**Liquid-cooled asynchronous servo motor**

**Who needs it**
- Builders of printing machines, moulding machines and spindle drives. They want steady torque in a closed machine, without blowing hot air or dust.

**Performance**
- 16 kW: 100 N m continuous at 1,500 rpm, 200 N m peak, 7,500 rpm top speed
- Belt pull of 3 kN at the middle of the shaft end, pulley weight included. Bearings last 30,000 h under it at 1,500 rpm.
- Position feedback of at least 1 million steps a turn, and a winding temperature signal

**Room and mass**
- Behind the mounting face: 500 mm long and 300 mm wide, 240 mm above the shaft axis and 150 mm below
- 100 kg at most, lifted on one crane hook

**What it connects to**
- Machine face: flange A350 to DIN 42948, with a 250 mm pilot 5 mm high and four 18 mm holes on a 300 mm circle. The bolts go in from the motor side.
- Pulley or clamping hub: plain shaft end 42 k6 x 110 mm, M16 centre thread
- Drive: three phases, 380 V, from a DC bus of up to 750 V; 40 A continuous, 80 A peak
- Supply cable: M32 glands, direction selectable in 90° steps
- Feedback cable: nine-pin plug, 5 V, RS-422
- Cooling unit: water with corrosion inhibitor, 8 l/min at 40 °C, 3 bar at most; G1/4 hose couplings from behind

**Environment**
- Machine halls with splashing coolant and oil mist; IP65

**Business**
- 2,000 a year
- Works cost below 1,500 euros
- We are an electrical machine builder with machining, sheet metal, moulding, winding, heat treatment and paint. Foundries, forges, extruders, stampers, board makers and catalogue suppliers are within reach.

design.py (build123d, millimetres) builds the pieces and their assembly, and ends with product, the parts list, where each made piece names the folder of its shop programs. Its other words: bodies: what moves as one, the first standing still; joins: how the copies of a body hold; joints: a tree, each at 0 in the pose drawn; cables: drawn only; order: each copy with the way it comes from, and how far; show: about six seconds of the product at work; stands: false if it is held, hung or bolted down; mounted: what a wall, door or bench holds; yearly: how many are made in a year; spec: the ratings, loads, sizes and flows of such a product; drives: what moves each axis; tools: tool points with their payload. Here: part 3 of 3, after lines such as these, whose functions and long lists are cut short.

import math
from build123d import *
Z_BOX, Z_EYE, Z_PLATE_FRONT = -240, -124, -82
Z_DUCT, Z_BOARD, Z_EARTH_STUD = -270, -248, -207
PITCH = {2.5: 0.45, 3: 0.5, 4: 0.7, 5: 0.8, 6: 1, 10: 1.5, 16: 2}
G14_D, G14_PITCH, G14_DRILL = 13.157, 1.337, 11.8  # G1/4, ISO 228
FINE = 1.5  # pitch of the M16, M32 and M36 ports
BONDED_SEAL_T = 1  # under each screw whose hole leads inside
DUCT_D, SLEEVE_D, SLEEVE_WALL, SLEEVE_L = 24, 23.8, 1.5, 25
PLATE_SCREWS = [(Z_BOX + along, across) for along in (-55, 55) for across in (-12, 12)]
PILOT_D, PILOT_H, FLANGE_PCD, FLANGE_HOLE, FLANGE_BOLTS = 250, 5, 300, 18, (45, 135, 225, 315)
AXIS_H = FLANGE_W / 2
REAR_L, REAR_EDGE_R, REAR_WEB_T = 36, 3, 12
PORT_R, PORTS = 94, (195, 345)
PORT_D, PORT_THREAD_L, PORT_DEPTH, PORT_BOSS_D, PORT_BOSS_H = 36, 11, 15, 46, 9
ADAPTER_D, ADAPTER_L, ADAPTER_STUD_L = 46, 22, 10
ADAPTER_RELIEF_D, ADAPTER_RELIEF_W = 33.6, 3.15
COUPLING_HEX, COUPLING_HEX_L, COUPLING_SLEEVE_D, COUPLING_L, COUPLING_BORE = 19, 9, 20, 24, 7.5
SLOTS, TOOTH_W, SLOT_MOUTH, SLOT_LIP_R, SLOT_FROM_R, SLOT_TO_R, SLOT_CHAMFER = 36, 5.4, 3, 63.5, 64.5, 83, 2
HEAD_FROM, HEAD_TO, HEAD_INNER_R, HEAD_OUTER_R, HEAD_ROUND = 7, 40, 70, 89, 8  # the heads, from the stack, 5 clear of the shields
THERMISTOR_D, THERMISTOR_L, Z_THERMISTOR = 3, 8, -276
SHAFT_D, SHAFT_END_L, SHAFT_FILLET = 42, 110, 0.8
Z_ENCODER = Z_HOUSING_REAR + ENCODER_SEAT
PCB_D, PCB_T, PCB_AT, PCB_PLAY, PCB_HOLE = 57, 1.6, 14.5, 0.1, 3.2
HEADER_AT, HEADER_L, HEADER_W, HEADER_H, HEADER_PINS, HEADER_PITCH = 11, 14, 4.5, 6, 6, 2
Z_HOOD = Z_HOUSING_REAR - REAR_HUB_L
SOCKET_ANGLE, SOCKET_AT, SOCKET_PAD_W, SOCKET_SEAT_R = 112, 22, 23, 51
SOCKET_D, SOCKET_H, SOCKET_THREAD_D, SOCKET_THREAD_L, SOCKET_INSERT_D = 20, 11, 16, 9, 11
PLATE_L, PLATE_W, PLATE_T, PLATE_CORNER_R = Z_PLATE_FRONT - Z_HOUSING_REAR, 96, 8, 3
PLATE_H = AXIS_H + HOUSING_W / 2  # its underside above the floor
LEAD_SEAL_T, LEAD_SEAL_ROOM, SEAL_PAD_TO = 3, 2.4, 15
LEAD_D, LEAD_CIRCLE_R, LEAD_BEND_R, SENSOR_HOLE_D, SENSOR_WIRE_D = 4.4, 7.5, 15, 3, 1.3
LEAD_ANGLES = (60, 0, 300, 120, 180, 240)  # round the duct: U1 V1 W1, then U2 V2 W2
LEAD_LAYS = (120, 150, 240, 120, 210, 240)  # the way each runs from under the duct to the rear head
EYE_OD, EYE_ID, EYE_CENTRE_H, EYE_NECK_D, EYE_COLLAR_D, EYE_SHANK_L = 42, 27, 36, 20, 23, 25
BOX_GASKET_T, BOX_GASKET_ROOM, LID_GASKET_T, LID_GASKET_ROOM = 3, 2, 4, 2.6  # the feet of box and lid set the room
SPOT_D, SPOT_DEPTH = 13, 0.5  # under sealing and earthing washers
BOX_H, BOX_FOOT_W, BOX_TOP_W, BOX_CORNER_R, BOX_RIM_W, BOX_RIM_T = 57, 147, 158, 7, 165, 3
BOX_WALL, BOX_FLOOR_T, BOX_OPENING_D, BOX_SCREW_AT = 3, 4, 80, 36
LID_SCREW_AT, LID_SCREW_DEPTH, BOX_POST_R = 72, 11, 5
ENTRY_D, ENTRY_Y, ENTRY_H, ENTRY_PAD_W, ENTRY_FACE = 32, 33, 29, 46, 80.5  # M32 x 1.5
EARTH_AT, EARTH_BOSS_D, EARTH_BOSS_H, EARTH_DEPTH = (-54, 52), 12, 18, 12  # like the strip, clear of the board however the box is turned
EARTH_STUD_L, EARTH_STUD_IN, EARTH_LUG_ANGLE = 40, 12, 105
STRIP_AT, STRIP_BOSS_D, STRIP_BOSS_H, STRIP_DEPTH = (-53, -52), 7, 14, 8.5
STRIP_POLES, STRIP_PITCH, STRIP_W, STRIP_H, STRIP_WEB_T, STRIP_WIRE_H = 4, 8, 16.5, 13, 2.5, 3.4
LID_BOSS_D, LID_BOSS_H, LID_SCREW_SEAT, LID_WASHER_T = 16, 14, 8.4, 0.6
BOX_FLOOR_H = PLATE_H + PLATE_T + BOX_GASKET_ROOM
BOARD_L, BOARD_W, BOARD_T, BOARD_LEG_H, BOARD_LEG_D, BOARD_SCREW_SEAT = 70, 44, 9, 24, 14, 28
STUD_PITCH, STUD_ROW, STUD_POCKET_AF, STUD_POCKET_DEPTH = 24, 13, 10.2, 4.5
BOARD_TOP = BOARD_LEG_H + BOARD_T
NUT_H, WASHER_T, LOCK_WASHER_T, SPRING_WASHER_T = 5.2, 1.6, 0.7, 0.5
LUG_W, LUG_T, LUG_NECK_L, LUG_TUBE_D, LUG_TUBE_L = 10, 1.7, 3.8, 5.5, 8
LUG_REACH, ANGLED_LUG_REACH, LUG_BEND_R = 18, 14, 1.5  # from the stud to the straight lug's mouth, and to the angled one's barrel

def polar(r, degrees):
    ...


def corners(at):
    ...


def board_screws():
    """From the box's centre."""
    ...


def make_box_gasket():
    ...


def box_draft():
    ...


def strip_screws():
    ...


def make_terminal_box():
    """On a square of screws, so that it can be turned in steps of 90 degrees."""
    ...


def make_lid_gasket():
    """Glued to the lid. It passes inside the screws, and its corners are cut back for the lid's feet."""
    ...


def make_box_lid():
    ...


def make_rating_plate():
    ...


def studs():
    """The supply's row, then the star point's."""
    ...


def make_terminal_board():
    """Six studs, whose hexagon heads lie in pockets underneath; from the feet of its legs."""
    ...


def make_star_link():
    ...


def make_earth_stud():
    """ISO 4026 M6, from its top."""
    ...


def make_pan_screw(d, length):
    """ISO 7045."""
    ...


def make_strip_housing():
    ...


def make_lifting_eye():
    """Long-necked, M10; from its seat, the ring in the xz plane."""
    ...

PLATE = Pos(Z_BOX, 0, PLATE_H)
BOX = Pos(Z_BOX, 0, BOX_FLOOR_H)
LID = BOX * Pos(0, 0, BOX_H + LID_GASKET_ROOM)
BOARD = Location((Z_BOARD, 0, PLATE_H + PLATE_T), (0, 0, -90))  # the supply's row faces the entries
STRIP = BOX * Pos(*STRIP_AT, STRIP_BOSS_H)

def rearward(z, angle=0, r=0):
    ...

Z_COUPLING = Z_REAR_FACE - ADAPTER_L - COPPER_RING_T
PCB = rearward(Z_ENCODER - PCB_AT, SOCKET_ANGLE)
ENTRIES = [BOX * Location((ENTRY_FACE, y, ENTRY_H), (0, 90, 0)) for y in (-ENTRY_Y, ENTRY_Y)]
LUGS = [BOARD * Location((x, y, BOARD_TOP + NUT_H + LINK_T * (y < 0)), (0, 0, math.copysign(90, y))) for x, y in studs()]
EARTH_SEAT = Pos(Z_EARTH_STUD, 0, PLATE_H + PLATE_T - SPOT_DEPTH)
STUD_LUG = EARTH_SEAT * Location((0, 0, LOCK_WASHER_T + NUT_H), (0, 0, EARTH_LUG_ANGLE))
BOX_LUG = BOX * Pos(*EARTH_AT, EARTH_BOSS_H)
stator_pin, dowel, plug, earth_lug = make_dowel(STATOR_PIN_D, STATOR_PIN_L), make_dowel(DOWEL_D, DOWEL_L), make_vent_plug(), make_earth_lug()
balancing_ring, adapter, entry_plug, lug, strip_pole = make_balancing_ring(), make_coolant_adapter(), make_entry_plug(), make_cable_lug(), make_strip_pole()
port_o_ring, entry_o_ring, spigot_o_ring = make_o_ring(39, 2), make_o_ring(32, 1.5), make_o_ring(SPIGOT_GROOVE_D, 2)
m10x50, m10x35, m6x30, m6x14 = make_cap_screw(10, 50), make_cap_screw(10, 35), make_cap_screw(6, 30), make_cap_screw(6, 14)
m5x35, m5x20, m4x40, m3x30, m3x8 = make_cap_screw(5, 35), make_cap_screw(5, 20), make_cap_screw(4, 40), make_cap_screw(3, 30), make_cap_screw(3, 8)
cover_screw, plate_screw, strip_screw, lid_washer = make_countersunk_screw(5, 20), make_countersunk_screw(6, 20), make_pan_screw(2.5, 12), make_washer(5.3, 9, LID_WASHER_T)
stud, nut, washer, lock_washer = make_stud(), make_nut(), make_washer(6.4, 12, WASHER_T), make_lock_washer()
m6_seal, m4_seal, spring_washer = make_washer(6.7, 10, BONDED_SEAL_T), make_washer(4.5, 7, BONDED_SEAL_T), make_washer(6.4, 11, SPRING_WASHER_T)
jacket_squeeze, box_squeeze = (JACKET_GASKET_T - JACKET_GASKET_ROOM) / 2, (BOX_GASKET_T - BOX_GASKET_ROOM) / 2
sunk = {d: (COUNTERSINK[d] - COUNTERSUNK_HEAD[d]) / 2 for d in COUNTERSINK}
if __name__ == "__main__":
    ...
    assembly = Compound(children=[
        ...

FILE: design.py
        *[Pos(station, y, PLATE_H + PLATE_T - sunk[6]) * plate_screw for station, y in PLATE_SCREWS],  # Plate screw
        Pos(Z_EYE, 0, PLATE_H + PLATE_T) * make_lifting_eye(),  # Lifting eye-1
        PLATE * Pos(0, 0, PLATE_T - box_squeeze) * make_box_gasket(),  # Box gasket-1
        BOX * make_terminal_box(),  # Terminal box-1
        *[BOX * Pos(x, y, BOX_FLOOR_T - SPOT_DEPTH) * m6_seal for x, y in corners(BOX_SCREW_AT)],  # Box screw seal
        *[BOX * Pos(x, y, BOX_FLOOR_T - SPOT_DEPTH + BONDED_SEAL_T) * m6x14 for x, y in corners(BOX_SCREW_AT)],  # Box screw
        *[place * entry_plug for place in ENTRIES],  # Entry plug
        *[place * Pos(0, 0, 0.575) * entry_o_ring for place in ENTRIES],  # Entry O-ring
        BOX * Location((0, (BOX_FOOT_W + BOX_TOP_W) / 4, BOX_H / 2), (-90 - box_draft(), 0, 0)) * make_rating_plate(),  # Rating plate-1
        BOARD * make_terminal_board(),  # Terminal board-1
        *[PLATE * Pos(x, y, PLATE_T + BOARD_SCREW_SEAT) * m5x35 for x, y in board_screws()],  # Board screw
        *[BOARD * Location((x, y, BOARD_LEG_H + STUD_POCKET_DEPTH), (180, 0, 0)) * stud for x, y in studs()],  # Stud
        *[BOARD * Pos(x, y, BOARD_TOP) * nut for x, y in studs()],  # Stud nut
        BOARD * Pos(0, -STUD_ROW, BOARD_TOP + NUT_H) * make_star_link(),  # Star link-1
        *[place * lug for place in LUGS],  # Cable lug
        *[place * Pos(0, 0, LUG_T) * washer for place in LUGS],  # Terminal washer
        *[place * Pos(0, 0, LUG_T + WASHER_T) * spring_washer for place in LUGS],  # Terminal spring washer
        *[place * Pos(0, 0, LUG_T + WASHER_T + SPRING_WASHER_T) * nut for place in LUGS],  # Terminal nut
        Pos(Z_EARTH_STUD, 0, PLATE_H - EARTH_STUD_IN + EARTH_STUD_L) * make_earth_stud(),  # Earth stud-1
        *[place * lock_washer for place in (BOX_LUG * Pos(0, 0, LUG_T), EARTH_SEAT)],  # Earth lock washer
        *[place * nut for place in (EARTH_SEAT * Pos(0, 0, LOCK_WASHER_T), STUD_LUG * Pos(0, 0, LUG_T + WASHER_T + SPRING_WASHER_T))],  # Earth nut
        *[place * earth_lug for place in (BOX_LUG, STUD_LUG)],  # Earth lug
        STUD_LUG * Pos(0, 0, LUG_T) * washer,  # Earth washer-1
        STUD_LUG * Pos(0, 0, LUG_T + WASHER_T) * spring_washer,  # Earth spring washer-1
        BOX_LUG * Pos(0, 0, LUG_T + LOCK_WASHER_T) * make_pan_screw(6, 12),  # Earth screw-1
        STRIP * make_strip_housing(),  # Strip housing-1
        *[STRIP * Pos((k - 1.5) * STRIP_PITCH, 0) * strip_pole for k in range(STRIP_POLES)],  # Strip pole
        *[BOX * Pos(x, y, STRIP_BOSS_H + STRIP_WEB_T + 4) * strip_screw for x, y in strip_screws()],  # Strip screw
        LID * Pos(0, 0, -LID_GASKET_T) * make_lid_gasket(),  # Lid gasket-1
        LID * make_box_lid(),  # Box lid-1
        *[LID * Pos(x, y, LID_SCREW_SEAT) * lid_washer for x, y in corners(LID_SCREW_AT)],  # Lid washer
        *[LID * Pos(x, y, LID_SCREW_SEAT + LID_WASHER_T) * m5x20 for x, y in corners(LID_SCREW_AT)],  # Lid screw
    ])


# ================================================================ wiring
def waypoint(place, at, way):
    point, ahead = (place * Pos(*at)).position, (place * Pos(*at) * Pos(*way)).position
    return ["frame", [round(v, 2) for v in point], [round(v, 3) for v in (ahead - point).normalized()]]


def under_the_board(start, mouth):
    """A lead that bends over at start, passes between or round the board's legs, and rises to mouth."""
    r, ahead, up, side = LEAD_BEND_R, Vector(1, 0, 0), Vector(0, 0, 1), math.copysign(1, mouth.Y)
    turn = math.pi / 4 + math.asin((abs(mouth.Y - start.Y) / r - 1) / math.sqrt(2))
    heading = Vector(math.cos(turn), side * math.sin(turn), 0)
    level = start + (heading + up) * r
    swerve = [(level + Vector(math.sin(turn), side * (1 - math.cos(turn)), 0) * r, ahead)] if turn > 0.01 else []
    return [(level, heading), *swerve, (mouth - (ahead + up) * r, ahead)]


def winding_lead(angle, lay, lug):
    """From its lacing on the rear head, up the duct to an angle of the lead circle, and from below into its lug."""
    r, up, side = LEAD_BEND_R, Vector(0, 0, 1), Vector(*polar(1, lay))
    mouth = (lug * Pos(ANGLED_LUG_REACH, 0, -LUG_BEND_R - LUG_NECK_L - LUG_TUBE_L)).position
    along, across = polar(LEAD_CIRCLE_R, angle)
    foot = Vector(Z_DUCT + min(along, LEAD_CIRCLE_R / 2), across, AXIS_H + HEAD_OUTER_R - LEAD_D / 2 + r)  # clear of the stack's edge
    seal, start = (Vector(Z_DUCT + along, across, z) for z in (PLATE_H - LEAD_SEAL_T, mouth.Z - 2 * r))
    chord = (mouth - start).normalized()
    between = under_the_board(start, mouth) if mouth.X > Z_BOARD else [((start + mouth) / 2, chord * 2 * chord.Z - up)]
    points = [(foot + (side - up) * r, -side), (foot, up), (seal, up), (start, up), *between, (mouth, up), (mouth + up * LUG_TUBE_L / 2, up)]
    return [waypoint(Location(), tuple(at), tuple(way)) for at, way in points]


def earth_strap():
    """From the stud round the board's end to the box's own screw; it reaches that screw however the box is turned."""
    end, mouth = (LUG_REACH - LUG_TUBE_L / 2, 0, LUG_TUBE_D / 2), (LUG_REACH, 0, LUG_TUBE_D / 2)
    crest = waypoint(BOX_LUG, (-EARTH_AT[0], 0, -2), (-1, 0, 0.2))
    return [*[waypoint(STUD_LUG, at, (1, 0, 0)) for at in (end, mouth)], crest, *[waypoint(BOX_LUG, at, (-1, 0, 0)) for at in (mouth, end)]]


def thermistor_wire(aside, pole):
    """Out under the board's end to the strip."""
    start, x, r = Z_DUCT + aside, Z_BOX + STRIP_AT[0] + (pole - 1.5) * STRIP_PITCH, 5
    lane, high = -BOARD_L / 2 - aside, BOX_FLOOR_H + STRIP_BOSS_H + STRIP_WIRE_H
    up, near, rear = (0, 0, 1), (0, -1, 0), (-1, 0, 0)
    points = [
        ((Z_THERMISTOR + aside, 0, AXIS_H + HEAD_OUTER_R), up), ((start, 0, PLATE_H - SLEEVE_L), up),
        ((start, 0, high - r), up), ((start, -r, high), near), ((start, lane + r, high), near),
        ((start - r, lane, high), rear), ((x + r, lane, high), rear), ((x, lane - r, high), near), ((x, STRIP_AT[1] + 4, high), near),
    ]
    return [waypoint(Location(), at, way) for at, way in points]


def harness_wire(pin):
    """From the plug, through a loop that lets the cover come off, to the socket's solder cups."""
    y, top, level = (pin - (HEADER_PINS - 1) / 2) * HEADER_PITCH, PCB_T + 8, Z_ENCODER - PCB_AT - Z_HOOD + SOCKET_AT
    cup = (SOCKET_SEAT_R - SOCKET_THREAD_L - 1, 0.7 * y, level + (2 if pin % 2 else -2))
    points = [((HEADER_AT, y, top), (0, 0, 1)), ((HEADER_AT, y, 12), (0, 0, 1)), ((HEADER_AT - 5, y, 17), (-1, 0, 0)), ((-14, y, 17), (-1, 0, 0)), ((-21, y, 24), (0, 0, 1)), ((-14, y, 31), (1, 0, 0)), ((10, y, 31), (1, 0, 0)), ((cup[0] - 6, *cup[1:]), (1, 0, 0)), (cup, (1, 0, 0))]
    return [waypoint(PCB, at, way) for at, way in points]


# ================================================================ product
def copies(name, count):
    return [f"{name}-{k + 1}" for k in range(count)]


def put(names, way=None, travel=None, **words):
    step = {"put": [names] if isinstance(names, str) else names, **words}
    return {**step, "from": list(way), "travel": travel} if way else step


def thread(male, d, pitch, start, end):
    return {"male": male, "d": d, "pitch": pitch, "from": list(start), "to": list(end)}


def made(folder, material, finish, **words):
    return {"folder": folder, "material": material, "finish": finish, **words}


def bought(name, material, finish, grams, **words):
    return {"bought": name, "material": material, "finish": finish, "grams": grams, **words}


def point(place):
    return [round(v, 2) for v in place.position]


FRONT, REAR, ABOVE, BELOW = (1, 0, 0), (-1, 0, 0), (0, 0, 1), (0, 0, -1)
OUT_OF_SOCKET = (0, *polar(1, SOCKET_ANGLE))
LINERS, WEDGES, POLES = copies("Slot liner", SLOTS), copies("Slot wedge", SLOTS), copies("Strip pole", STRIP_POLES)
BLACK = "#0c0c0e paint"
M6_SEAL_NAME = "bonded seal M6, 6.7 x 10 x 1, FKM"
ROTOR_CORE_NAME = "die-cast rotor core IEC 132/4.125, 124 x 58 x 180, 0.5 sheet, 28 skewed bars and bladed end rings in Al 99.7"
PLUG_NAME = "screw plug G1/4 x 8, hexagon socket 6"
FRONT_BEARING_NAME, REAR_BEARING_NAME = "deep-groove ball bearing 6310-Z/C3, 50 x 110 x 27, greased", "deep-groove ball bearing 6208-2Z/C3, 40 x 80 x 18, greased"
COUPLING_NAME, SOCKET_NAME, STRIP_NAME = "coolant quick coupling G1/4, 7.5 bore, 10 bar", "feedback socket, 9 pins, M16 x 1.5, IP65", "sensor terminal block, four ways, 2.5 mm2, 450 V"

product = {
    "name": "Liquid-cooled asynchronous servo motor",
    "yearly": 2000,
    "pieces": {
        "Housing": made("housing", "aluminium 6063-T6", BLACK),
        "Front shield": made("front_shield", "cast iron", BLACK),
        "Rear shield": made("rear_shield", "cast iron", BLACK, threads=[thread(False, PORT_D, FINE, (*polar(PORT_R, a), -REAR_L), (*polar(PORT_R, a), PORT_THREAD_L - REAR_L)) for a in PORTS]),
        "Front gasket": made("jacket_gasket", "rubber FKM", "green rubber"),
        "Rear gasket": made("jacket_gasket", "rubber FKM", "green rubber"),
        "Slot liner": made("slot_liner", "PET", "#e8e2cc plastic"),  # class F aramid and polyester laminate, creased from strip
        "Slot wedge": made("slot_wedge", "PET", "#e8e2cc plastic"),
        "Duct sleeve": made("duct_sleeve", "silicone", "#b5482e rubber"),
        "Shaft": made("shaft", "steel C45", "bright steel"),
        "Balancing ring": made("balancing_ring", "alloy steel 42CrMo4", "blackened steel"),
        "Bearing cover": made("bearing_cover", "mild steel S235", "zinc steel"),
        "Bearing cap": made("bearing_cap", "alloy steel 42CrMo4", "blackened steel"),
        "Coolant adapter": made("coolant_adapter", "brass C360", "nickel", threads=[thread(True, PORT_D, FINE, (0, 0, -ADAPTER_RELIEF_W), (0, 0, -ADAPTER_STUD_L))]),
        "Encoder hub": made("encoder_hub", "brass C360", "brass"),
        "Encoder body": made("encoder_body", "aluminium 6061-T6", "aluminium"),
        "Encoder board": made("encoder_board", "FR4", "green plastic"),
        "Encoder lid": made("encoder_lid", "free-cutting steel 11SMnPb30", "zinc steel"),
        "Encoder cover": made("encoder_cover", "aluminium A380", BLACK),
        "Box plate": made("box_plate", "mild steel S235", BLACK),
        "Lead seal": made("lead_seal", "silicone", "#b5482e rubber"),
        "Box gasket": made("box_gasket", "foam", "black rubber"),  # closed-cell EPDM, like the lid's
        "Terminal box": made("terminal_box", "aluminium A380", BLACK),
        "Lid gasket": made("lid_gasket", "foam", "black rubber"),
        "Box lid": made("box_lid", "aluminium A380", BLACK),
        "Rating plate": made("rating_plate", "stainless steel 304", "stainless steel"),
        "Terminal board": made("terminal_board", "bakelite", "#7c2a22 plastic"),
        "Star link": made("star_link", "brass C260", "brass"),
        "Stator pack": bought("stator lamination pack IEC 132/4.125, 200 x 125 x 180, 36 slots, keyed, 0.5 sheet", "electrical steel M400-50A", "grey steel", 18740),
        # The stamping house casts the cage into the pack in pure aluminium, which the shop doesn't pour, and sells the two as one core
        "Rotor pack": bought(ROTOR_CORE_NAME, "electrical steel M400-50A", "grey steel", 9210),
        "Cage": bought(ROTOR_CORE_NAME, "aluminium 99.7", "aluminium", 1870),
        "Winding": bought("enamelled copper wire 1.06, class F, wound as a three-phase four-pole stator winding, 15 turns of 4 wires a slot, 380 V 35 A", "copper", "copper", 6700),  # only the wire is bought; the maker winds, laces and impregnates it
        "Thermistor": bought("NTC thermistor 3 x 8, to 200 C", "ceramic", "blue plastic", 0.15),
        "Front bearing inner ring": bought(FRONT_BEARING_NAME, "bearing steel 100Cr6", "bright steel", 580),
        "Front bearing outer ring": bought(FRONT_BEARING_NAME, "bearing steel 100Cr6", "bright steel", 500),
        "Rear bearing inner ring": bought(REAR_BEARING_NAME, "bearing steel 100Cr6", "bright steel", 190),
        "Rear bearing outer ring": bought(REAR_BEARING_NAME, "bearing steel 100Cr6", "bright steel", 180),
        "Front circlip": bought("shaft circlip DIN 471 50 x 2, groove 47 x 2.15", "spring steel", "blackened spring steel", 10, flexible=True),
        "Rear circlip": bought("shaft circlip DIN 471 40 x 1.75, groove 37.5 x 1.85", "spring steel", "blackened spring steel", 6, flexible=True),
        "Wave spring": bought("wave spring washer for bearing 6310, 109 x 93 x 1, free height 6, 400 N at 4", "spring steel", "bright steel", 20, flexible=True),
        "Shaft seal": bought("rotary shaft seal 50 x 72 x 8, PTFE-faced lips on an FKM case, runs dry to 30 m/s", "rubber FKM", "#5a3424 rubber", 35),
        "Shield O-ring": {"bought": "ORING 194x2", "material": "rubber FKM"},
        "Bearing O-ring": {"bought": "ORING 110x1.5", "material": "rubber FKM"},
        "Adapter O-ring": {"bought": "ORING 39x2", "material": "rubber FKM"},
        "Cover O-ring": {"bought": "ORING 82.5x2", "material": "rubber NBR"},
        "Socket O-ring": {"bought": "ORING 16.5x1", "material": "rubber NBR"},
        "Entry O-ring": {"bought": "ORING 32x1.5", "material": "rubber NBR"},
        "Sealing ring": bought("flat sealing ring DIN 7603 13.3 x 18 x 1.5, copper, for G1/4", "copper", "copper", 1.5),
        "Coupling body": bought(COUPLING_NAME, "brass", "brass", 40, threads=[thread(True, G14_D, G14_PITCH, (0, 0, 0), (0, 0, -10))]),
        "Coupling sleeve": bought(COUPLING_NAME, "brass", "nickel", 14),
        "Vent plug": bought(PLUG_NAME, "brass", BLACK, 16, threads=[thread(True, G14_D, G14_PITCH, (0, 0, 0), (0, 0, -8))]),
        "Drain plug": bought(PLUG_NAME, "brass", BLACK, 16, threads=[thread(True, G14_D, G14_PITCH, (0, 0, 0), (0, 0, -8))]),
        "Encoder magnet": {"bought": "MAGNET 10x3"},  # a 150 C grade, magnetised across its diameter
        "Board header": bought("JST PH header, 6 pins, upright", "PA6", "white plastic", 0.6),
        "Harness plug": bought("JST PH plug, 6 pins", "PA6", "white plastic", 0.4),
        "Socket shell": bought(SOCKET_NAME, "brass", "nickel", 20, threads=[thread(True, SOCKET_THREAD_D, FINE, (0, 0, 0), (0, 0, -SOCKET_THREAD_L))]),
        "Socket insert": bought(SOCKET_NAME, "PBT", "#6b5f2e plastic", 5),
        "Lifting eye": bought("eye bolt M10 x 25, long neck, 230 kg", "forged steel C15E", BLACK, 100, threads=[thread(True, 10, PITCH[10], (0, 0, 0), (0, 0, -EYE_SHANK_L))]),

        "Entry plug": bought("blanking plug M32 x 1.5 for a cable entry, IP68", "PA6", "black plastic", 12, threads=[thread(True, ENTRY_D, FINE, (0, 0, 0), (0, 0, -8.85))]),
        "Cable lug": bought("tubular cable lug 6 mm2, M6, angled 90 degrees", "copper, tinned", "tin", 3.5),
        "Earth lug": bought("bare ring terminal 6 mm2, M6", "copper, tinned", "tin", 2.1),
        "Lid washer": bought("serrated safety washer for M5, 5.3 x 9 x 0.6", "spring steel", "blackened steel", 0.2),
        "Earth lock washer": bought("toothed lock washer DIN 6797 A 6.4", "spring steel", "zinc steel", 0.25),
        "Strip housing": bought(STRIP_NAME, "PA6", "white plastic", 3.5),
        "Strip pole": bought(STRIP_NAME, "brass", "brass", 1.3),
        "Cap screw seal": bought(M6_SEAL_NAME, "stainless steel 304", "stainless steel", 0.3),
        "Box screw seal": bought(M6_SEAL_NAME, "stainless steel 304", "stainless steel", 0.3),
        "Encoder cover screw seal": bought("bonded seal M4, 4.5 x 7 x 1, FKM", "stainless steel 304", "stainless steel", 0.15),
        "Stator pin": {"bought": "ISO2338 8x32"},
        "Shield dowel": {"bought": "ISO2338 5x20"},
        "Cap dowel": {"bought": "ISO2338 5x20"},
        "Encoder dowel": {"bought": "ISO2338 3x8"},
        # Threadlocker holds every screw but those that carry the earth or are opened on site (lid, box, terminals); no join lists it
        "Front shield screw": {"bought": "ISO4762 M10x50", "finish": "blackened steel"},
        "Rear shield screw": {"bought": "ISO4762 M10x35", "finish": "blackened steel"},
        "Cover screw": {"bought": "ISO10642 M5x20", "finish": "zinc steel"},
        "Cap screw": {"bought": "ISO4762 M6x30", "finish": "blackened steel"},
        "Hub screw": {"bought": "ISO4762 M3x8", "finish": "stainless steel"},
        "Encoder screw": {"bought": "ISO4762 M3x30", "finish": "stainless steel"},
        "Encoder cover screw": {"bought": "ISO4762 M4x40", "finish": "blackened steel"},
        "Plate screw": {"bought": "ISO10642 M6x20", "finish": "zinc steel"},
        "Box screw": {"bought": "ISO4762 M6x14", "finish": "zinc steel"},
        "Board screw": {"bought": "ISO4762 M5x35", "finish": "zinc steel"},
        "Lid screw": {"bought": "ISO4762 M5x20", "finish": "blackened steel"},
        "Strip screw": {"bought": "ISO7045 M2.5x12", "finish": "zinc steel"},
        "Fin screw": {"bought": "ISO7045 M4x12", "finish": "blackened steel"},
        "Earth screw": {"bought": "ISO7045 M6x12", "material": "brass", "finish": "brass"},
        "Earth stud": {"bought": "ISO4026 M6x40", "finish": "zinc steel"},
        "Earth nut": {"bought": "ISO4032 M6", "material": "brass", "finish": "brass"},
        "Earth washer": {"bought": "ISO7089 M6", "material": "brass", "finish": "brass"},
        "Earth spring washer": {"bought": "DIN137 M6", "finish": "zinc steel"},
        "Stud": {"bought": "ISO4017 M6x25", "material": "brass", "finish": "brass"},
        "Stud nut": {"bought": "ISO4032 M6", "material": "brass", "finish": "brass"},
        "Terminal nut": {"bought": "ISO4032 M6", "material": "brass", "finish": "brass"},
        "Terminal washer": {"bought": "ISO7089 M6", "material": "brass", "finish": "brass"},
        "Terminal spring washer": {"bought": "DIN137 M6", "finish": "zinc steel"},
    },
    "bodies": {
        "frame": ["Front shield-1", "Housing-1"],
        "rotor": ["Shaft-1", "Cage-1", "Rotor pack-1", *copies("Balancing ring", 2), "Front bearing inner ring-1", "Rear bearing inner ring-1", "Front circlip-1", "Rear circlip-1", "Encoder hub-1", "Encoder magnet-1", *copies("Hub screw", 3)],
    },
    "joins": [
        ["Stator pack-1", "Housing-1", "press"],  # the housing is heated and shrunk on
        *[[pin, "Housing-1", "press"] for pin in (*copies("Stator pin", 2), *copies("Shield dowel", 2))],
        ["Cap dowel-1", "Bearing cap-1", "press"],
        ["Encoder dowel-1", "Encoder body-1", "press"],
        ["Duct sleeve-1", "Housing-1", "glue"],
        *[[liner, "Stator pack-1", "glue"] for liner in LINERS],  # impregnating resin
        *[["Winding-1", part, "glue"] for part in (*LINERS, *WEDGES, "Thermistor-1")],
        *[["Shaft-1", part, "press"] for part in ("Rotor pack-1", *copies("Balancing ring", 2), "Front bearing inner ring-1", "Rear bearing inner ring-1")],  # all are heated and shrunk on
        ["Shaft seal-1", "Bearing cover-1", "press"],
        ["Encoder magnet-1", "Encoder hub-1", "glue"],
        ["Board header-1", "Encoder board-1", "solder"],
        ["Harness plug-1", "Board header-1", "press"],
        ["Rating plate-1", "Terminal box-1", "glue"],
        ["Lead seal-1", "Box plate-1", "glue"],  # bedded in the sealant that closes the duct
        ["Lid gasket-1", "Box lid-1", "glue"],
    ],
    "joints": [{"name": "shaft", "type": "hinge", "on": "frame", "moves": "rotor", "at": [0, 0, AXIS_H], "axis": [1, 0, 0]}],
    "drives": [{"joint": "shaft", "by": ["Winding-1", "Cage-1"], "rated": 100, "peak": 200, "speed": 7500 * 6, "brake": False}],
    "tools": [{"on": "Shaft-1", "at": [SHAFT_END_L / 2, 0, AXIS_H], "payload_kg": 10}],  # a pulley or coupling
    # Rails, all from the drive controller in its cabinet, which also holds the fuses, the stop circuit and the torque-off:
    #   three phases, 380 V, 35 A (70 A peak), through an M32 entry to the studs U1 V1 W1; 6 mm2 leads to the winding; U2 V2 W2 linked in star
    #   earth to a stud of its own, screwed into the housing's bare thread; its lower nut and toothed washer bond the plate, a 6 mm2 strap the box, and serrated washers the lid
    #   thermistor input, 5 V, 1 mA, to two poles of the strip; the other two are for the optional brake
    #   encoder, 5 V, 60 mA, with RS-422 clock and data, through the nine-pin socket and its harness to the board's J1
    "cables": [
        *[{"d": LEAD_D, "finish": colour + " rubber", "through": winding_lead(angle, lay, lug)} for angle, lay, lug, colour in zip(LEAD_ANGLES, LEAD_LAYS, LUGS, ("red", "yellow", "blue") * 2)],
        {"d": LEAD_D, "finish": "#8fb81e rubber", "through": earth_strap()},
        *[{"d": SENSOR_WIRE_D, "finish": "white rubber", "through": thermistor_wire(aside, pole)} for aside, pole in ((-0.7, 1), (0.7, 2))],
        *[{"d": 1, "finish": colour + " rubber", "through": harness_wire(pin)} for pin, colour in enumerate(("red", "black", "green", "yellow", "grey", "white"))],
    ],
    "order": [
        put("Housing-1"),
        put("Stator pin-1", ABOVE, 40),
        put("Shield dowel-1", FRONT, 15),
        put("Shield dowel-2", REAR, 15),
        {"group": "stator", "steps": [put("Stator pack-1"), put(LINERS, FRONT, 190), put("Winding-1", in_place="wound"), put(WEDGES, FRONT, 230), put("Thermistor-1", ABOVE, 15)]},
        put("@stator", FRONT, 270),
        put("Stator pin-2", ABOVE, 40),
        put("Duct sleeve-1", ABOVE, 30),
        put("Front gasket-1", FRONT, 15),
        put("Rear gasket-1", REAR, 15),
        {"group": "cap", "steps": [put("Bearing cap-1"), put("Cap dowel-1", REAR, 15)]},
        {"group": "rear end", "steps": [put("Rear shield-1"), put("Shield O-ring-2", FRONT, 10)]},
        {"group": "rotor", "steps": [
            put("Shaft-1"),
            put("Balancing ring-1", REAR, 330),
            put(["Rotor pack-1", "Cage-1"], REAR, 330),
            put("Balancing ring-2", REAR, 135),
            put("@cap", REAR, 75),
            put(["Rear bearing inner ring-1", "Rear bearing outer ring-1"], REAR, 60),
            put("Rear circlip-1", REAR, 45),
            put(["Front bearing inner ring-1", "Front bearing outer ring-1"], FRONT, 160),
            put("Front circlip-1", FRONT, 135),
            put("@rear end", REAR, 90),
            put(copies("Cap screw seal", 4), REAR, 15),
            put(copies("Cap screw", 4), REAR, 45),
        ]},
        put("@rotor", REAR, 430),
        put(copies("Rear shield screw", 4), REAR, 60),
        {"group": "flange", "steps": [put("Front shield-1"), put("Shield O-ring-1", REAR, 10)]},
        put("@flange", FRONT, 175),
        put(copies("Front shield screw", 4), FRONT, 75),
        put("Wave spring-1", FRONT, 135),
        {"group": "cover", "steps": [put("Bearing cover-1"), put("Shaft seal-1", REAR, 15), put("Bearing O-ring-1", REAR, 15)]},
        put("@cover", FRONT, 130),
        put(copies("Cover screw", 4), FRONT, 30),
        *[step for k in (1, 2) for step in (
            {"group": f"port {k}", "steps": [put(f"Coolant adapter-{k}"), put(f"Adapter O-ring-{k}", FRONT, 15)]},
            put(f"@port {k}", REAR, 20),
            put(f"Sealing ring-{k}", REAR, 10),
            put([f"Coupling body-{k}", f"Coupling sleeve-{k}"], REAR, 20),
        )],
        put("Sealing ring-3", ABOVE, 15),
        put("Vent plug-1", ABOVE, 20),
        put("Sealing ring-4", BELOW, 15),
        put("Drain plug-1", BELOW, 20),
        put("Fin screw-1", ABOVE, 20),
        put("Lead seal-1", ABOVE, 10),
        put("Box plate-1", ABOVE, 20),
        put(copies("Plate screw", 4), ABOVE, 30),
        put("Lifting eye-1", ABOVE, 35),
        put("Earth stud-1", ABOVE, 25),
        put("Earth lock washer-2", ABOVE, 25),
        put("Earth nut-1", ABOVE, 25),
        put("Box gasket-1", ABOVE, 25),
        {"group": "box", "steps": [
            put("Terminal box-1"),
            put(copies("Entry O-ring", 2), FRONT, 10),
            put(copies("Entry plug", 2), FRONT, 15),
            put("Rating plate-1", (0, 1, 0), 15),
            put(["Strip housing-1", *POLES], ABOVE, 55),
            put(copies("Strip screw", 2), ABOVE, 60),
        ]},
        put("@box", ABOVE, 70),
        put(copies("Box screw seal", 4), ABOVE, 65),
        put(copies("Box screw", 4), ABOVE, 75),
        put(copies("Earth lug", 2), ABOVE, 65),
        put(["Earth lock washer-1", "Earth washer-1"], ABOVE, 65),
        put("Earth spring washer-1", ABOVE, 65),
        put(["Earth screw-1", "Earth nut-2"], ABOVE, 75),
        {"group": "terminals", "steps": [put("Terminal board-1"), put(copies("Stud", 6), BELOW, 45), put(copies("Stud nut", 6), ABOVE, 25), put("Star link-1", ABOVE, 20)]},
        put("@terminals", ABOVE, 65),
        put(copies("Board screw", 2), ABOVE, 70),
        put(copies("Cable lug", 6), ABOVE, 35),
        put(copies("Terminal washer", 6), ABOVE, 35),
        put(copies("Terminal spring washer", 6), ABOVE, 35),
        put(copies("Terminal nut", 6), ABOVE, 35),
        {"group": "lid", "steps": [put("Box lid-1"), put("Lid gasket-1", BELOW, 10)]},
        put("@lid", ABOVE, 20),
        put(copies("Lid washer", 4), ABOVE, 10),
        put(copies("Lid screw", 4), ABOVE, 35),
        {"group": "hub", "steps": [put("Encoder hub-1"), put("Encoder magnet-1", REAR, 10)]},
        put("@hub", REAR, 30),
        put(copies("Hub screw", 3), REAR, 30),
        {"group": "encoder", "steps": [put("Encoder body-1"), put("Encoder dowel-1", FRONT, 10)]},
        put("@encoder", REAR, 30),
        {"group": "board", "steps": [put("Encoder board-1"), put("Board header-1", REAR, 10)]},
        put("@board", REAR, 15),
        put("Encoder lid-1", REAR, 15),
        put(copies("Encoder screw", 3), REAR, 35),
        put("Harness plug-1", REAR, 15),
        put("Cover O-ring-1", REAR, 20),
        {"group": "hood", "steps": [put("Encoder cover-1"), put("Socket O-ring-1", OUT_OF_SOCKET, 10), put(["Socket shell-1", "Socket insert-1"], OUT_OF_SOCKET, 20)]},
        put("@hood", REAR, 25),
        put(copies("Encoder cover screw seal", 4), REAR, 10),
        put(copies("Encoder cover screw", 4), REAR, 50),
    ],
    "show": [{"move": {"shaft": 1080}, "seconds": 2.5}, {"move": {"shaft": 360}, "seconds": 1.7}, *[{"move": {"shaft": 360 - 90 * k}, "seconds": 0.5} for k in (1, 2, 3, 4)]],
    "stands": False,
    "mounted": ["Front shield-1"],
    "spec": {
        "grams": 88000,
        "size": [543, 260, 342],
        "volts": 380,
        "watts": 16000,
        "ip": 65,
        "mates": [["Front shield-1", f"PCD {FLANGE_PCD}"], ["Shaft-1", "M16"], ["Coolant adapter-1", "G1/4"]],
        "loads": [{"joint": "shaft", "newton_metres": 200}, {"on": "Shaft-1", "newtons": 3000, "way": [0, 0, -1], "at": [SHAFT_END_L / 2, 0, AXIS_H]}, {"in": "Housing-1", "bar": 3}],
        "flows": [{"of": "water", "bar": 3, "in": point(rearward(Z_COUPLING - COUPLING_L + 4, PORTS[0], PORT_R)), "out": point(rearward(Z_COUPLING - COUPLING_L + 4, PORTS[1], PORT_R)), "bore": 6}],
    },
}
